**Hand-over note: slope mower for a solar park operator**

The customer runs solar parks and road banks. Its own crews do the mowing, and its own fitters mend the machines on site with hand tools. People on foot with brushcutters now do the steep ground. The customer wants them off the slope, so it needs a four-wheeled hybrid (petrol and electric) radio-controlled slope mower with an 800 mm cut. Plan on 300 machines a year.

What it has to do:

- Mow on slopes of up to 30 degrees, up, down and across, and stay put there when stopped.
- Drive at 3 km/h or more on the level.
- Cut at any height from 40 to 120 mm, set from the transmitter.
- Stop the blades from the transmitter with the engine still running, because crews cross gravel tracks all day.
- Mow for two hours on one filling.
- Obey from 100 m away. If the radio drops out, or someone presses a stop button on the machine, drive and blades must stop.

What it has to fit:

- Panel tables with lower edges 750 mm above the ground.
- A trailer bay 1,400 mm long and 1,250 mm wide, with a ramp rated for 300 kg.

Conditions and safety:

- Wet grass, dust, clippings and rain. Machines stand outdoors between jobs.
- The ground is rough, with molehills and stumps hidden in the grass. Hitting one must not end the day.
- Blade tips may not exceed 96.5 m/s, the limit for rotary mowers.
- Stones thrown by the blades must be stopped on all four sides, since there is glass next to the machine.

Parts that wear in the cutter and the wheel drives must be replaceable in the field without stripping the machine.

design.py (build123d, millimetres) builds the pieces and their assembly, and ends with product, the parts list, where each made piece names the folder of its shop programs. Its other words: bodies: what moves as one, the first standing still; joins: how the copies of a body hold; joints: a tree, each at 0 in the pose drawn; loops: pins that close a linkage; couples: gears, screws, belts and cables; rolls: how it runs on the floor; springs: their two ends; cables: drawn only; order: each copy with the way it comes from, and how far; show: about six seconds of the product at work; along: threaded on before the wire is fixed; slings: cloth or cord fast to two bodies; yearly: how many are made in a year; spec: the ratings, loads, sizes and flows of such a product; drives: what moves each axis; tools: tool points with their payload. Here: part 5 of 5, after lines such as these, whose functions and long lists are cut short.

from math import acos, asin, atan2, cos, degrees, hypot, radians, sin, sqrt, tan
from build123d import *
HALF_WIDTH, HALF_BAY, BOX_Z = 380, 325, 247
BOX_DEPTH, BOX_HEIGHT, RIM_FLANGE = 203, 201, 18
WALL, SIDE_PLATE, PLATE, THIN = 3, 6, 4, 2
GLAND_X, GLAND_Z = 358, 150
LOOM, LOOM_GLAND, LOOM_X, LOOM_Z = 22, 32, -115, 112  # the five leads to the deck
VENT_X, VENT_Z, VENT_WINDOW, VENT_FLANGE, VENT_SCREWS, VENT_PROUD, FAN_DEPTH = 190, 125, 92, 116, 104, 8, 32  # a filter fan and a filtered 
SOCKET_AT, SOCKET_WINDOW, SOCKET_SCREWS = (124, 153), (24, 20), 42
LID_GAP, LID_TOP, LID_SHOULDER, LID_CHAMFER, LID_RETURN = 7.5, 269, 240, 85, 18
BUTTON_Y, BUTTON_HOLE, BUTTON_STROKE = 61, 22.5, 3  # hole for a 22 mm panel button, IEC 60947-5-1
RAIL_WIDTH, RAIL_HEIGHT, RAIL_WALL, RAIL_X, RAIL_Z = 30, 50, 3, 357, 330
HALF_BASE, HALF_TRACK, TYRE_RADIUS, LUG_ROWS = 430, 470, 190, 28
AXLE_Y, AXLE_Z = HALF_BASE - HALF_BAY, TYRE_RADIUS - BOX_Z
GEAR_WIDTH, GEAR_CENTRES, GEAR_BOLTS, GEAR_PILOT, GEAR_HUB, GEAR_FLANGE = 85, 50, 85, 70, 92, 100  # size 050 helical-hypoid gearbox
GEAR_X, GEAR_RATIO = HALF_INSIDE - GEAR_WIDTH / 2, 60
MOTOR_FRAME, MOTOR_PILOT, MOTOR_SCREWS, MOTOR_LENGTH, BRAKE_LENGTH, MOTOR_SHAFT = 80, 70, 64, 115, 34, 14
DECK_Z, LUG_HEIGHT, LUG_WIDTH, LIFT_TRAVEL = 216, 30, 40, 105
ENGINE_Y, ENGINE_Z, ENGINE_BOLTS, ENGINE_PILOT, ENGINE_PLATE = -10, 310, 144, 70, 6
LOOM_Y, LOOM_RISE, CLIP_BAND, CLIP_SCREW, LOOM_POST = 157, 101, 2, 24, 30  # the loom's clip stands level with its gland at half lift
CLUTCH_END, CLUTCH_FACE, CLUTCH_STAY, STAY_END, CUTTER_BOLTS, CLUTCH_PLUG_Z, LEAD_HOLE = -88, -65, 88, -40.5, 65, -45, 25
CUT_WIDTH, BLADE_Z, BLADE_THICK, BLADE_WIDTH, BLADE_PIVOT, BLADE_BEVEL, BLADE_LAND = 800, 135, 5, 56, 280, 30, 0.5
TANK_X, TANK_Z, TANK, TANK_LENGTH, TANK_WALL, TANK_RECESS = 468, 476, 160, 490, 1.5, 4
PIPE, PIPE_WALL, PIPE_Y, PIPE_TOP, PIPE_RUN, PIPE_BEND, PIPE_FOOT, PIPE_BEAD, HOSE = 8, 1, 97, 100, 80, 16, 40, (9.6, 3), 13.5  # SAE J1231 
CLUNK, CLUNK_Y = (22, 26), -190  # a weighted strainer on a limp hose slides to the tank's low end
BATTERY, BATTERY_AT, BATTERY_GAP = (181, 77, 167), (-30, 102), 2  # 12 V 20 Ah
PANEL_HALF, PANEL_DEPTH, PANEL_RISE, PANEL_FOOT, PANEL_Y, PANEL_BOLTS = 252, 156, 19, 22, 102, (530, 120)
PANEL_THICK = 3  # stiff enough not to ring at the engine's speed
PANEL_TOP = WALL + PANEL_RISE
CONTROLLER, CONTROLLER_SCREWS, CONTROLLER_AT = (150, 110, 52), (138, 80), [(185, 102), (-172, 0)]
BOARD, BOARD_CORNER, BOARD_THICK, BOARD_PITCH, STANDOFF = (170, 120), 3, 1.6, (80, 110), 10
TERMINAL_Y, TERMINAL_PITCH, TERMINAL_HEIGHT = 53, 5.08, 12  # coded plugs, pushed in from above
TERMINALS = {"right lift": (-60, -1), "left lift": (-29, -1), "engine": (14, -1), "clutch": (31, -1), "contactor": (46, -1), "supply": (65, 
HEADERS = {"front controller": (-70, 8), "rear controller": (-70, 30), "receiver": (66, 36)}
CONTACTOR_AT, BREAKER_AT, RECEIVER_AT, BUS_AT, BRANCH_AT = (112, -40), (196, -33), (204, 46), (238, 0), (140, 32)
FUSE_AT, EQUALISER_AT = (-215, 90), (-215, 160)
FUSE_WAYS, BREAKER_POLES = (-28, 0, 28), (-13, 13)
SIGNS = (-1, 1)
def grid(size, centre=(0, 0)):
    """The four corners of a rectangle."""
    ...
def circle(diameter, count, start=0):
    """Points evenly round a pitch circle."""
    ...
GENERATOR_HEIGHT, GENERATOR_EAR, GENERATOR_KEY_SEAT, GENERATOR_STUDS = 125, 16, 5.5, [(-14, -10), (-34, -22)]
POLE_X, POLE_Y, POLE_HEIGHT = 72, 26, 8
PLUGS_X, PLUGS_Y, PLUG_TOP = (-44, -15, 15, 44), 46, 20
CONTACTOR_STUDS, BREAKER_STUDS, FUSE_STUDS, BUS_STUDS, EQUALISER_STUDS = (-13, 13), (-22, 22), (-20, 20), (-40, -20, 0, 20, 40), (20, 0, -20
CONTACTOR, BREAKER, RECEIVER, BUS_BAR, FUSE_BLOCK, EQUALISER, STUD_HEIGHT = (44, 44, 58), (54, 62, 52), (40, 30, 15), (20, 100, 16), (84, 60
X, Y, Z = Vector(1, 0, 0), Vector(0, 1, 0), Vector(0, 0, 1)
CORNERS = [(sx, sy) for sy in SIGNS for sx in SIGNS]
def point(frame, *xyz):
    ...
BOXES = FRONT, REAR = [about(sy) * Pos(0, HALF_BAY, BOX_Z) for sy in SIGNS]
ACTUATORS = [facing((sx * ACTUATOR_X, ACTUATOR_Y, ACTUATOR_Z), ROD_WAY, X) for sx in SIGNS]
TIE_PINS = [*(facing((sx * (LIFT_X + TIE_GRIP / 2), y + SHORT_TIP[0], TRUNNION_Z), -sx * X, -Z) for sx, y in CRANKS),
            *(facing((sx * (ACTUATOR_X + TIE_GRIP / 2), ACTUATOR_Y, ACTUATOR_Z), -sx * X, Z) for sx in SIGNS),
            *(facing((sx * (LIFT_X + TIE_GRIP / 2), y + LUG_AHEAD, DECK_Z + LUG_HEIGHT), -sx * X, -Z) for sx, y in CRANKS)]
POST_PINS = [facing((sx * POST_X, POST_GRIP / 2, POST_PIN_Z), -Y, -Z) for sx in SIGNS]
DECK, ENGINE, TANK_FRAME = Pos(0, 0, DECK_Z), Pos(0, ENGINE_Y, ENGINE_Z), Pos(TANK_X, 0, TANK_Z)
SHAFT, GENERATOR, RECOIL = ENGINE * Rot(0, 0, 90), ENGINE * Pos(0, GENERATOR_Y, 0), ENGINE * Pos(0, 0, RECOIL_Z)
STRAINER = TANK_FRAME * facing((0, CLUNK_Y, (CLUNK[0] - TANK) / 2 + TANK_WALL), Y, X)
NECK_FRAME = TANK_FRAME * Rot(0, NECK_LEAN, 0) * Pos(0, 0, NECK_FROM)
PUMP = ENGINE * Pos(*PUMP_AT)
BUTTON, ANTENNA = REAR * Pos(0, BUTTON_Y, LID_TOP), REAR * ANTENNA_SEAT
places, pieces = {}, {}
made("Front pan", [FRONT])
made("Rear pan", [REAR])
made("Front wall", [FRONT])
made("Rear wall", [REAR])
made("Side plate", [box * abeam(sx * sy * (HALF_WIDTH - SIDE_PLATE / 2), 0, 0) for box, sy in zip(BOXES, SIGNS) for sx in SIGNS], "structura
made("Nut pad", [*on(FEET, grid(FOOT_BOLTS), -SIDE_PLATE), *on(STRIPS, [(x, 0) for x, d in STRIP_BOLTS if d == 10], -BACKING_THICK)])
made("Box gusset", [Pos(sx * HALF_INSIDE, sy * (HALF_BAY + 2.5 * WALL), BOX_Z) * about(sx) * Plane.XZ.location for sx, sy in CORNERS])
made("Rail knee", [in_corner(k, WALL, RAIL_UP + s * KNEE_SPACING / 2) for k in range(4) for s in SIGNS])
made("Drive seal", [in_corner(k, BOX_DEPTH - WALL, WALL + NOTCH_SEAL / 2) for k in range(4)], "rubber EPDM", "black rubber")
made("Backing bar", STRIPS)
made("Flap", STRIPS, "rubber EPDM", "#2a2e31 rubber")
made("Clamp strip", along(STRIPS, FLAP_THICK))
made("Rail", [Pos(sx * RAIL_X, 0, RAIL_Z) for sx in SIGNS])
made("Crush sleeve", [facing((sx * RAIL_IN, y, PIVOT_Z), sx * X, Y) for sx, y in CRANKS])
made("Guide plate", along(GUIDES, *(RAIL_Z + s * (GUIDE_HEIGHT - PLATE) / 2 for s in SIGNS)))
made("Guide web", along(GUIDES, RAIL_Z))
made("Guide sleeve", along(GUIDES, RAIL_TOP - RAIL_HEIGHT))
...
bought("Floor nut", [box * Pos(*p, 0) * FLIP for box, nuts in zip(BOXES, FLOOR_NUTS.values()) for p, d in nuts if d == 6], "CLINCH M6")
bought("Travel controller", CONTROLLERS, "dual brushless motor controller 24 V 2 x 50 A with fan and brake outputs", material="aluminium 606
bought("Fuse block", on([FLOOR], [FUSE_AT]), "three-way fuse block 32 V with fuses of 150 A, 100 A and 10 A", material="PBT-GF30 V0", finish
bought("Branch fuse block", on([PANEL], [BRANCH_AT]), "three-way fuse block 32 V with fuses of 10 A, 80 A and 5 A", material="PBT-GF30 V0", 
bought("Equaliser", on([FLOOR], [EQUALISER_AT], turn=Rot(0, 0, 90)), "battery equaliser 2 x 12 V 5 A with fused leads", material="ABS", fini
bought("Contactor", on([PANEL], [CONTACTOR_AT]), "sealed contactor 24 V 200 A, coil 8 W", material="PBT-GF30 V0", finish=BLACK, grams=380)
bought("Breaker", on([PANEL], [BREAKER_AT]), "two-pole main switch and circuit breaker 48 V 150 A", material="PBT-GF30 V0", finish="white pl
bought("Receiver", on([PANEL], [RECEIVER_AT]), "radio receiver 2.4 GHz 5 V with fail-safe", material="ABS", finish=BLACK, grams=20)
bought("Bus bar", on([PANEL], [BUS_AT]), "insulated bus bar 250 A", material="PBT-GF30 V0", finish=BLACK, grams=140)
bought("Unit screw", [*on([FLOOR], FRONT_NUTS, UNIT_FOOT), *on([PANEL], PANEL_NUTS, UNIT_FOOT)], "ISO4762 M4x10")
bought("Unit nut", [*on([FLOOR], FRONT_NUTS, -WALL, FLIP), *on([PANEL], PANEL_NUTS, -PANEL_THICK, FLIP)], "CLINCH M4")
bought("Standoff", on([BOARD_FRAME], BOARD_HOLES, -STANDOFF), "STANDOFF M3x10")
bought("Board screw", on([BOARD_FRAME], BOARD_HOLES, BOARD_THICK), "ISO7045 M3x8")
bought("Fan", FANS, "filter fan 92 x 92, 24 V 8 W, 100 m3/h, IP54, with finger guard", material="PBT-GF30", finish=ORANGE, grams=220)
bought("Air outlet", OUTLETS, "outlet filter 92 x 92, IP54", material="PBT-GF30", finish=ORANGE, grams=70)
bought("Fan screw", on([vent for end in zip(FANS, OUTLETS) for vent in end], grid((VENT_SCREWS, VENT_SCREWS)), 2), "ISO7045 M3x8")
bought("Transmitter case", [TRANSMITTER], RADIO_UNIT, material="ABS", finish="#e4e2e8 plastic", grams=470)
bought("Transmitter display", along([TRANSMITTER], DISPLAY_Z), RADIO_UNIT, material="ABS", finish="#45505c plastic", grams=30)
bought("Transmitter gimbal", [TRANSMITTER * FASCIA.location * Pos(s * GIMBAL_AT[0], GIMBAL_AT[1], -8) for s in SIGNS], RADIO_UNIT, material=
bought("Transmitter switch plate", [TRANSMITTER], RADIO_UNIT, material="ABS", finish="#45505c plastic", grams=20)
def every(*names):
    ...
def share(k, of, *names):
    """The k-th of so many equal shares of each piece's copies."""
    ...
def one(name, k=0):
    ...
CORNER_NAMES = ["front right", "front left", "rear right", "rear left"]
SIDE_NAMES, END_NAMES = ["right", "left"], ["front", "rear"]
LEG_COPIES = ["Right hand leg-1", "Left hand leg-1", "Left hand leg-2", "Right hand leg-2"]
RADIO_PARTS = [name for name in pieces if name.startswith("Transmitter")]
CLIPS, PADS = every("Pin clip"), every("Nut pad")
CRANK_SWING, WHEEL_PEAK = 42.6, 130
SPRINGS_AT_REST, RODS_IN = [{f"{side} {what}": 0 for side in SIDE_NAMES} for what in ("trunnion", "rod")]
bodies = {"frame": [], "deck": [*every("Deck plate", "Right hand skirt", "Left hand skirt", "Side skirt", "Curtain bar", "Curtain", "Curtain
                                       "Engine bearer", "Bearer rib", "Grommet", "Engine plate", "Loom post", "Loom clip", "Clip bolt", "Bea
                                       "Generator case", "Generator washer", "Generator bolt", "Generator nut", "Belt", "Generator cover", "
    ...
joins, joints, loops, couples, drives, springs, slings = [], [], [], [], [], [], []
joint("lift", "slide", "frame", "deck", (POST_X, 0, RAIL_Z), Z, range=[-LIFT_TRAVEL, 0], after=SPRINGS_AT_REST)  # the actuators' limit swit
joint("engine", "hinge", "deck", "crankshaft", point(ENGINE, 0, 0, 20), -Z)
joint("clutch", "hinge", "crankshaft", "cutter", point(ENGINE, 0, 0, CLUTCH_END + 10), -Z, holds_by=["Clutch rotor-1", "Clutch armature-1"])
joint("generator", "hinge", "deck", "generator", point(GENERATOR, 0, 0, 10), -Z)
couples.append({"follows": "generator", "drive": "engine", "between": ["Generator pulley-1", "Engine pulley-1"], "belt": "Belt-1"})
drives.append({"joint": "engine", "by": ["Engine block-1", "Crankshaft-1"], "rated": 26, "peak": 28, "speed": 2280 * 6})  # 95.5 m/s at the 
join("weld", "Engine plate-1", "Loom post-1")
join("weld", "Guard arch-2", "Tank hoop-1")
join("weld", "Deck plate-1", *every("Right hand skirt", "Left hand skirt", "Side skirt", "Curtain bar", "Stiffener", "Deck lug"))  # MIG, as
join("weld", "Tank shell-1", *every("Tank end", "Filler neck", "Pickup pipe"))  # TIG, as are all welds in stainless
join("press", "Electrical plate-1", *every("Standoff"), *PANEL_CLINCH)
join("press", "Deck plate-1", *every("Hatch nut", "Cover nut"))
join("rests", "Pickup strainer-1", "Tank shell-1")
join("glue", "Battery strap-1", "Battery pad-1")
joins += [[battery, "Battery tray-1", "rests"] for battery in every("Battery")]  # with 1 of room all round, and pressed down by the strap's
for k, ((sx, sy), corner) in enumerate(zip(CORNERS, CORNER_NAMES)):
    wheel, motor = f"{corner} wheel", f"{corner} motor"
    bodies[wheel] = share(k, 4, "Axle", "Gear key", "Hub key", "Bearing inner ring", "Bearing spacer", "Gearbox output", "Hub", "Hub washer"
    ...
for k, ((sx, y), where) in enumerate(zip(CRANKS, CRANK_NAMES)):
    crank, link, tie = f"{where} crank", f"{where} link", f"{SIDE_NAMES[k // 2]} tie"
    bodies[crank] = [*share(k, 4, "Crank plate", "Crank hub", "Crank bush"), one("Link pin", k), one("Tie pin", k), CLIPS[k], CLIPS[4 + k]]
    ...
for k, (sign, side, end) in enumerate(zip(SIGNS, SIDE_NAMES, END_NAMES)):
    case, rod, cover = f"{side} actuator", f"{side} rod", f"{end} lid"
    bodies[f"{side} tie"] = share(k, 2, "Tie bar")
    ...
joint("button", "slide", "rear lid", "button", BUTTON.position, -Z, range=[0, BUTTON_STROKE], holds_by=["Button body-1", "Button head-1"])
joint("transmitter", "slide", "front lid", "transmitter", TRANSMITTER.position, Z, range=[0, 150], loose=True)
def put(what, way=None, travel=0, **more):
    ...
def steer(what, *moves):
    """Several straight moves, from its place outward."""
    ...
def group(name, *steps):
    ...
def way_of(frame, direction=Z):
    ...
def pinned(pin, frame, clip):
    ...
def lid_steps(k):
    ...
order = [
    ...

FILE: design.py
    put("@deck", -Z, 520), *(step for k in range(6, 10) for step in pinned(one("Tie pin", k), TIE_PINS[k], CLIPS[4 + k])),
    put("Generator cover-1", Z, 300), put(every("Cover bolt"), Z, 30), put(every("Post spring"), Z, 180), put(every("Post washer"), Z, 40), *(step for k in (0, 1) for step in pinned(one("Post pin", k), POST_PINS[k], CLIPS[14 + k])),
    *(step for k, sy in enumerate(SIGNS) for step in (put(one("Flap", k), sy * Y, 20), put(one("Clamp strip", k), sy * Y, 20), put(share(k, 2, "Strip end bolt", "Strip bolt"), sy * Y, 30))),
    *lid_steps(0), *lid_steps(1),
    # The guard's feet are tacked to its legs while bolted to the chassis, so that all sixteen holes agree.
    group("guard", put("Guard arch-1"), put(every("Cross tube"), X, 20), put("Guard arch-2", X, 20), put("Tank hoop-1", X, 30), put(LEG_COPIES, -Z, 30), put(every("Leg cap"), -Z, 20),
          *(put([one("Guard foot", k), one("Guard foot", k + 2)], -sx * X, 20) for k, sx in enumerate(SIGNS))),
    group("tank", put("Tank shell-1"), put("Filler neck-1", way_of(NECK_FRAME), 20), put("Pickup pipe-1", Z, 60), *(put(one(name, k), sy * Y, 20) for name in ("Tank end", "Tank tab") for k, sy in enumerate(SIGNS)),
          steer("Pickup strainer-1", -CLUNK_Y * Y, (TANK_Z - STRAINER.position.Z) * Z, 150 * way_of(NECK_FRAME)),  # its hose is pushed onto the pipe through the neck
          put("Fuel cap-1", way_of(NECK_FRAME), 30), put("Hose clip-1", -X, 30)),
    put("@tank", X, 200), put(every("Tank bolt"), -Z, 30), put(every("Tank nut"), Z, 30),
    put("@guard", Z, 300), *(put(share(k, 4, "Guard bolt"), sx * X, 30) for k, (sx, sy) in enumerate(CORNERS)),  # its hoop comes down outside the tank
    *(step for k, (sx, sy) in enumerate(CORNERS) for step in (put(share(k, 4, "Rim", "Tyre"), sx * X, 100), put(share(k, 4, "Wheel nut"), sx * X, 80))),
    put(every(*RADIO_PARTS), Z, 150),
]


# ---------------------------------------------------------------- wiring
# Rails
#   24 V, 150 A, in 25 mm2: two 12 V 20 Ah batteries in series, 150 A fuse, left rail, first pole of the main switch. The socket charges with 5 A through a 10 A fuse.
#     The alternator (28 V, 54 A) feeds the batteries' side of the switch through an 80 A fuse, so the open switch leaves everything dead and the ignition earthed.
#   24 V switched, 2 x 62 A (2 x 76 A for seconds), in 16 mm2: main switch, contactor, both travel controllers; the front one through the right rail.
#     Mowing draws 30 to 50 A, which the alternator gives; a climb of 30 degrees draws 86 A, and the batteries make up the rest.
#   12 V, 80 A for seconds: a tap between the batteries, 100 A fuse, left rail, second pole of the main switch, loom, starter; it returns by the loom's earth lead. The equaliser puts back what it takes.
#   12 V, 5 A fused behind the second pole: the board's starter relay, for the solenoid.
#   24 V, 10 A fused behind the first pole: the control board; from it 5 V, 0.5 A (receiver) and 3.3 V, 0.1 A (processor, gyro and potentiometers).
# Loads and inputs
#   Wheel motors, 31 A rated and held to 38 A: a bridge of the controller in their box, by 3 x 6 mm2. Hall sensors and brake, 0.5 A: the same controller, by a 7-core lead.
#   Travel controllers: left and right pulses from the board, by a 3-core lead each. Receiver: the board's serial input; its antenna is on the rear lid.
#   Lift actuators, 2.5 A each: a relay each and a common one that sets the direction, by a 5-core lead through the glands. The board reads both potentiometers and stops the side that leads.
#   Blade clutch, 2.1 A: a relay and a transistor that brings it in over a second. Contactor coil, 0.35 A, ignition earth and starter solenoid: one relay each. Engine speed: the ignition lead.
#   Fans, 0.35 A each: the rear one from the board, the front one from the front controller's fused fan output.
#   Stop button: in series with all relay coils, so it drops the contactor (the wheel brakes close), brakes the blade, stops the lift and earths the ignition.
cables = []
RED, DARK, PALE = "red rubber", "black rubber", "#d8d2c0 plastic"


def cable(d, finish, *corners):
    """Straight from corner to corner, with bends of three and a half diameters unless a corner gives its own radius."""
    ways = [(b[1] - a[1]).normalized() for a, b in zip(corners, corners[1:])]
    through = [(*corners[0], ways[0])]
    for (body, at, *radius), before, after in zip(corners[1:], ways, ways[1:]):
        reach = max([3.5 * d, *radius]) * tan(radians(before.get_angle(after) / 2))
        through += [(body, at - before * reach, before), (body, at + after * reach, after)] if reach > 0.1 else [(body, at, after)]
    through.append((*corners[-1], ways[-1]))
    cables.append({"d": d, "finish": finish, "through": [[body, [round(v, 2) for v in at], [round(v, 4) for v in way]] for body, at, way in through]})


def in_frame(body, frame):
    return lambda *corners: [(body, point(frame, *corner)) for corner in corners]


front, rear, in_lid, in_bay, on_deck = in_frame("frame", FRONT), in_frame("frame", REAR), in_frame("rear lid", REAR), in_frame("frame", Location()), in_frame("deck", Location())


def riser(foot, height):
    """Up from a stud or plug."""
    return [foot, (*foot[:2], height)]


def studs(centre, size, rows, ways=(0,)):
    """The tops of a unit's studs on the electrical plate, way by way."""
    return [[(centre[0] + x, PANEL_Y + centre[1] + y, PANEL_TOP + size[2] + STUD_HEIGHT) for y in rows] for x in ways]


def lug(top, way):
    """A ring terminal that leaves a stud sideways."""
    return tuple(Vector(top) + 4 * (way - Z))


def terminal(name, height, pin=0.0):
    """Up out of a plug of the board."""
    x, edge = TERMINALS[name]
    return riser((x + pin * TERMINAL_PITCH, PANEL_Y + edge * TERMINAL_Y, BOARD_TOP + TERMINAL_HEIGHT), height)


def header(name, height):
    return riser((HEADERS[name][0], PANEL_Y + HEADERS[name][1], BOARD_TOP + 7), height)


def through_rail(side, lane, front_y, rear_y):
    """From the front box to the rear one."""
    x, z = side * (RAIL_X + lane[0]), lane[1]
    return [*front((-x, front_y, z)), *rear((x, rear_y, z))]


def through_loom(k, inside, beyond):
    """Through the gland, in an S across to the deck, and through the clip, with slack for the lift and for the deck's float beyond both its ends."""
    dx, dz = circle(LOOM - STARTER_LEAD, 5, 90)[k]
    x, clip, lag = LOOM_X + dx, in_frame("deck", ENGINE * Pos(0, LOOM_Y, LOOM_RISE + dz)), 2 * dz / 3
    span = [*rear((x, lag - LOOM_LEAD - 26, LOOM_Z + dz)), *clip((x, lag + LOOM_LEAD + 8, 0))]
    return [*rear((x, inside, LOOM_Z + dz)), *((*corner, LOOM_BEND - s * dz) for corner, s in zip(span, (1, -1))), *clip((x, -beyond, 0))]


def to_motor(side, offset, y):
    """Into a wheel motor's socket."""
    return [(side * (GEAR_X + offset), at, MOTOR_SOCKET_Z) for at in (y, AXLE_Y + GEAR_CENTRES - MOTOR_FRAME / 2 - 2)]


MAIN_LEAD, STARTER_LEAD = 9.5, 8  # over 25 and 16 mm2
LOOM_BEND, LOOM_LEAD = 42, 60
BOARD_TOP, MOTOR_SOCKET_Z = PANEL_TOP + STANDOFF - PANEL_THICK + BOARD_THICK, AXLE_Z + GEAR_FLANGE + MOTOR_LENGTH - 14
POLE_Z = WALL + THIN + BATTERY[2] + POLE_HEIGHT
MINUS_POLE, LOW_MIDDLE, PLUS_POLE, HIGH_MIDDLE = [(x, y, POLE_Z) for x, y in grid((2 * POLE_X, BATTERY[1] + BATTERY_GAP + 2 * POLE_Y), BATTERY_AT)]
(FUSE_OUT, FUSE_IN), (STARTER_OUT, STARTER_IN), (CHARGE_OUT, CHARGE_IN) = [[(FUSE_AT[0] + x, FUSE_AT[1] + y, WALL + FUSE_BLOCK[2] + STUD_HEIGHT) for y in FUSE_STUDS] for x in FUSE_WAYS]
EQUAL_PLUS, EQUAL_MIDDLE, EQUAL_MINUS = [(EQUALISER_AT[0] - y, EQUALISER_AT[1], WALL + EQUALISER[2] + STUD_HEIGHT) for y in EQUALISER_STUDS]
(TAP_IN, TAP_OUT), (BREAKER_IN, BREAKER_OUT) = studs(BREAKER_AT, BREAKER, BREAKER_STUDS, BREAKER_POLES)
(BOARD_FUSE_IN, BOARD_FUSE_OUT), (GENERATOR_FUSE_IN, GENERATOR_FUSE_OUT), (RELAY_FUSE_IN, RELAY_FUSE_OUT) = studs(BRANCH_AT, FUSE_BLOCK, FUSE_STUDS, FUSE_WAYS)
(CONTACTOR_OUT, CONTACTOR_IN), MINUS_BAR = studs(CONTACTOR_AT, CONTACTOR, CONTACTOR_STUDS)[0], studs(BUS_AT, BUS_BAR, BUS_STUDS)[0]
FRONT_PLUGS = [(CONTROLLER_AT[0][0] + x, CONTROLLER_AT[0][1] + s * PLUGS_Y, WALL + PLUG_TOP) for s in SIGNS for x in PLUGS_X]
REAR_PLUGS = [(CONTROLLER_AT[1][0] + x, PANEL_Y + s * PLUGS_Y, PANEL_TOP + PLUG_TOP) for s in SIGNS for x in PLUGS_X]
INNER, OUTER, UPPER = (-4.8, 68), (4.8, 68), (0, 77.5)  # lanes in a rail, under the pivot pins
FAN_FOOT = VENT_Z - VENT_WINDOW / 2

# Batteries and main circuit
cable(MAIN_LEAD, DARK, *front(*riser(LOW_MIDDLE, 220), *riser(HIGH_MIDDLE, 220)[::-1]))
cable(MAIN_LEAD, RED, *front(*riser(PLUS_POLE, 220), (-190, 150, 220), *riser(FUSE_IN, 140)[::-1]))
cable(MAIN_LEAD, RED, *front(lug(FUSE_OUT, -X), (-262, 70, 35), (-300, 45, 68)), *through_rail(1, INNER, 45, 47), *rear((290, 47, 68), (240, 47, 79), lug(BREAKER_IN, X)))
cable(MAIN_LEAD, DARK, *front(*riser(MINUS_POLE, 220), (-190, 42, 220), (-275, 88, 68)), *through_rail(1, OUTER, 88, 82), *rear((300, 82, 68), (262, 82, 43), lug(MINUS_BAR[1], X)))
cable(MAIN_LEAD, RED, *rear(*riser(BREAKER_OUT, 125), *riser(CONTACTOR_IN, 125)[::-1]))
cable(4, RED, *front((SOCKET_AT[0] + 4, BOX_DEPTH - 22, SOCKET_AT[1]), (128, 115, 153), (90, 115, 195), (-150, 115, 195), *riser(CHARGE_IN, 90)[::-1]))
cable(4, RED, *front(lug(CHARGE_OUT, -Y), (CHARGE_OUT[0], 48, 35), (FUSE_OUT[0], 48, 35), lug(FUSE_OUT, -Y)))
cable(4, DARK, *front((SOCKET_AT[0] - 4, BOX_DEPTH - 22, SOCKET_AT[1]), (120, 100, 153), (85, 100, 192), (-62, 100, 192), (-62, 37, 192), (-85, 37, 177), (MINUS_POLE[0] + 6, MINUS_POLE[1], POLE_Z - 3)))

# Starter tap and equaliser
cable(STARTER_LEAD, RED, *front((LOW_MIDDLE[0] - 6, LOW_MIDDLE[1], POLE_Z - 2), (0, 40, 182), (-50, 60, 182), (-170, 64, 182), (STARTER_IN[0], 95, 150), *riser(STARTER_IN, 100)[::-1]))
cable(STARTER_LEAD, RED, *front(*riser(STARTER_OUT, UPPER[1])), *through_rail(1, UPPER, 58, 34), *rear((250, 14, 79), (TAP_IN[0], 14, 79), lug(TAP_IN, -Y)))
cable(4, RED, *front(lug(EQUAL_PLUS, -Y), lug(FUSE_IN, Y)))
cable(4, RED, *front(lug(EQUAL_MIDDLE, -Y), lug(STARTER_IN, Y)))
cable(4, DARK, *front(*riser(EQUAL_MINUS, 70), (-135, 46, 130), (-135, 37, 177), (MINUS_POLE[0] - 6, MINUS_POLE[1], POLE_Z - 3)))

# Short links to the branch fuses
cable(6, RED, *rear(lug(CONTACTOR_IN, Y), *riser(BOARD_FUSE_IN, 85)[::-1]))
cable(6, RED, *rear(lug(TAP_OUT, Y), *riser(RELAY_FUSE_IN, 79)[::-1]))
cable(STARTER_LEAD, RED, *rear(*riser(BREAKER_IN, 142), *riser(GENERATOR_FUSE_IN, 142)[::-1]))

# Travel controllers, wheel motors and the front fan
cable(STARTER_LEAD, RED, *rear(lug(CONTACTOR_OUT, -X), (85, 49, 85), (65, 30, 85), (-85, 30, 85), *riser(REAR_PLUGS[3], 85)[::-1]))
cable(STARTER_LEAD, DARK, *rear(*riser(MINUS_BAR[3], 180), (10, 104, 180), (-60, 104, 104), *riser(REAR_PLUGS[2], 95)[::-1]))
cable(STARTER_LEAD, RED, *front(*riser(FRONT_PLUGS[2], 68), (235, 38, 68)), *through_rail(-1, INNER, 38, 34), *rear((-280, 15, 68), (50, 15, 68), (CONTACTOR_OUT[0], 15, 85), lug(CONTACTOR_OUT, -Y)))
cable(STARTER_LEAD, DARK, *front(*riser(FRONT_PLUGS[3], 68)), *through_rail(-1, OUTER, 62, 60), *rear((-268, 60, 68), (-268, 188, 43), (MINUS_BAR[4][0], 188, 43), lug(MINUS_BAR[4], Y)))
cable(5, DARK, *front(*riser(FRONT_PLUGS[5], 95), (280, 80, 95)), *through_rail(-1, UPPER, 80, 80), *rear((-280, 80, 80), (-235, 118, 88), *header("front controller", 88)[::-1]))
cable(5, DARK, *rear(*header("rear controller", 80), (-110, 132, 80), *riser(REAR_PLUGS[1], 80)[::-1]))
cable(10, DARK, *front(*riser(FRONT_PLUGS[7], MOTOR_SOCKET_Z), (245, 65, MOTOR_SOCKET_Z), *to_motor(1, -8, 65)))
cable(5, DARK, *front(*riser(FRONT_PLUGS[6], 160), (230, 45, 160), *to_motor(1, 8, 45)))
cable(10, DARK, *front(*riser(FRONT_PLUGS[0], 180), (90, 13, 180), (-250, 13, 180), *to_motor(-1, -8, 30)))
cable(5, DARK, *front(*riser(FRONT_PLUGS[1], 192), (105, 13, 192), (-270, 13, 192), *to_motor(-1, 8, 13)))
cable(10, DARK, *rear(*riser(REAR_PLUGS[4], MOTOR_SOCKET_Z), (-245, 65, MOTOR_SOCKET_Z), *to_motor(-1, -8, 65)))
cable(5, DARK, *rear(*riser(REAR_PLUGS[5], 160), (-230, 50, 160), *to_motor(-1, 8, 50)))
cable(10, DARK, *rear(*riser(REAR_PLUGS[7], 176), (255, 148, 176), (250, 65, MOTOR_SOCKET_Z), *to_motor(1, -8, 65)))
cable(5, DARK, *rear(*riser(REAR_PLUGS[6], 190), (272, 148, 190), (268, 48, 160), *to_motor(1, 8, 48)))
cable(3, DARK, *front(*riser(FRONT_PLUGS[4], 64), (108, 148, 64), (108, 14, 64), (-VENT_X, 14, 64), (-VENT_X, 14, FAN_FOOT)))

# Control board
cable(4, RED, *rear(lug(BOARD_FUSE_OUT, -X), (90, 154, 53), (70, 110, 66), *terminal("supply", 66)[::-1]))
cable(4, DARK, *rear(*terminal("supply", 58, -1), (80, 22, 55), (MINUS_BAR[0][0], 22, 43), lug(MINUS_BAR[0], -Y)))
cable(3, RED, *rear(*riser(RELAY_FUSE_OUT, 72), (150, 134, 72), (97, 134, 72), (93, 100, 60), (72, 80, 56), *terminal("supply", 56, 1)[::-1]))
cable(4, DARK, *rear(*terminal("contactor", 75), (60, 68, 75), (CONTACTOR_AT[0] - CONTACTOR[0] / 2, PANEL_Y + CONTACTOR_AT[1], 75)))
cable(3, DARK, *rear(*terminal("fan", 60), (-60, 178, 60), (-VENT_X, 178, 60), (-VENT_X, 178, FAN_FOOT)))
cable(3, DARK, *rear(*header("receiver", 60), (80, 175, 60), (170, 175, 60), *riser((RECEIVER_AT[0] - 12, PANEL_Y + RECEIVER_AT[1], PANEL_TOP + RECEIVER[2]), 60)[::-1]))

# Stop button and antenna, each with a loop along the hinge for the lid's swing
cable(4, DARK, *rear(*terminal("stop", 70), (60, 178, 90), (200, 178, 125), (200, 178, 185)), *in_lid((60, 178, 228), (30, 110, 228), (0, 110, 234), (0, BUTTON_Y + 10, 234)))
cable(3, DARK, *rear(*riser((RECEIVER_AT[0] + 12, PANEL_Y + RECEIVER_AT[1], PANEL_TOP + RECEIVER[2]), 70), (170, 166, 90), (250, 166, 120), (250, 166, 190)), *in_lid((110, 166, 218), (20, 132, 215)),
      *in_frame("rear lid", ANTENNA)((0, 0, -40), (0, 0, -12)))

# Lift actuators
for side, sign in zip(SIDE_NAMES, SIGNS):
    x = TERMINALS[f"{side} lift"][0]
    cable(6, PALE, *rear(*terminal(f"{side} lift", 70), (x, 92, 70), (x, 92, 176), (sign * 250, 30, 176), (sign * GLAND_X, 36, GLAND_Z), (sign * GLAND_X, -40, GLAND_Z)),
          *in_frame(f"{side} actuator", ACTUATORS[sign > 0])((0, 80, -20), (0, 76, 14), (0, 57.5, 25)))

# The loom to the deck: alternator, starter, clutch, engine and earth
EARTH_STUD, PLUS_STUD = [tuple(point(GENERATOR, x, y, GENERATOR_HEIGHT + STUD_HEIGHT)) for x, y in GENERATOR_STUDS]
cable(STARTER_LEAD, RED, *rear(*riser(GENERATOR_FUSE_OUT, 140), (20, 70, 140), (-40, 70, 119)), *through_loom(0, 70, 34), *on_deck((-80, 110, 441), (PLUS_STUD[0], 125, 441), lug(PLUS_STUD, -Y)))
cable(STARTER_LEAD, RED, *rear(lug(TAP_OUT, -X), (155, 91, 79), (120, 98, 102), (50, 77, 114)), *through_loom(1, 77, 40), *on_deck((-178, 90, 414), (-178, ENGINE_Y + 26, 414)))
cable(5, DARK, *rear(*terminal("clutch", 80), (10, 58, 106)), *through_loom(2, 58, 35),
      *on_deck((-160, 112, 380), (-160, 100, ENGINE_Z + CLUTCH_PLUG_Z), *(tuple(point(ENGINE, x, 0, CLUTCH_PLUG_Z)) for x in (-160, -74))))
cable(6, DARK, *rear(*terminal("engine", 106)), *through_loom(3, 49, 37), *on_deck(tuple(point(ENGINE, -78, 78, 85))))
cable(STARTER_LEAD, DARK, *rear(*riser(MINUS_BAR[2], 160), (60, 60, 160), (-30, 60, 114)), *through_loom(4, 63, 42), *on_deck(tuple(point(ENGINE, -56, 94, 88))))
cable(STARTER_LEAD, DARK, *on_deck(lug(EARTH_STUD, -Y), (EARTH_STUD[0], 135, 441), tuple(point(ENGINE, EARTH_STUD[0], 108, 105))))

# Fuel hose, whose bight hangs at the middle of the pump's travel, and the limp one in the tank
cable(HOSE, DARK, *in_frame("frame", TANK_FRAME)((20 - PIPE_RUN, PIPE_Y, PIPE_TOP), (-114, PIPE_Y, PIPE_TOP)), *in_bay((285, 150, 490)), *in_frame("deck", PUMP)((76, 0, 0), (14, 0, 0)))
cable(11, DARK, *in_frame("frame", TANK_FRAME)((0, PIPE_Y, PIPE_FOOT + 16), (0, PIPE_Y, -20)), *in_frame("frame", STRAINER)((0, 0, 170), (0, 0, CLUNK[1] / 2 - 10)))

product = {
    "name": "Four-wheel hybrid radio-controlled slope mower, 800 mm cut",
    "yearly": 300,
    "pieces": pieces, "bodies": bodies, "joins": joins, "joints": joints, "loops": loops, "couples": couples, "drives": drives, "springs": springs, "slings": slings, "cables": cables, "order": order,
    "rolls": {"along": [0, -1, 0], "wheels": [[f"{corner} wheel", one("Tyre", k)] for k, corner in enumerate(CORNER_NAMES)]},
    "tools": [{"on": "Blade carrier-1", "at": [0, ENGINE_Y, BLADE_Z], "payload_kg": 0}],
    "show": [{"move": {"lift": -LIFT_TRAVEL, **SPRINGS_AT_REST, "engine": 720}, "seconds": 1.5}, {"move": {"roll": 700, "engine": 2520}, "seconds": 2.5, "steady": True},
             {"move": {"lift": 0, **SPRINGS_AT_REST, "engine": 3240}, "seconds": 1}, {"move": {"roll": 0}, "seconds": 1.5}],
    "spec": {"size": [2 * HALF_TRACK + 250, 2 * (HALF_BASE + TYRE_RADIUS), BOX_Z + LID_TOP + 169],
             "grams": 226000,
             "volts": 24, "loads": [{"joint": f"{corner} wheel", "newton_metres": WHEEL_PEAK} for corner in CORNER_NAMES],
             "flows": [{"of": "petrol", "bar": 0.1, "in": list(point(TANK_FRAME, 0, PIPE_Y, PIPE_FOOT + 2)), "out": list(point(TANK_FRAME, 2 - PIPE_RUN, PIPE_Y, PIPE_TOP)), "bore": 5}]},
}
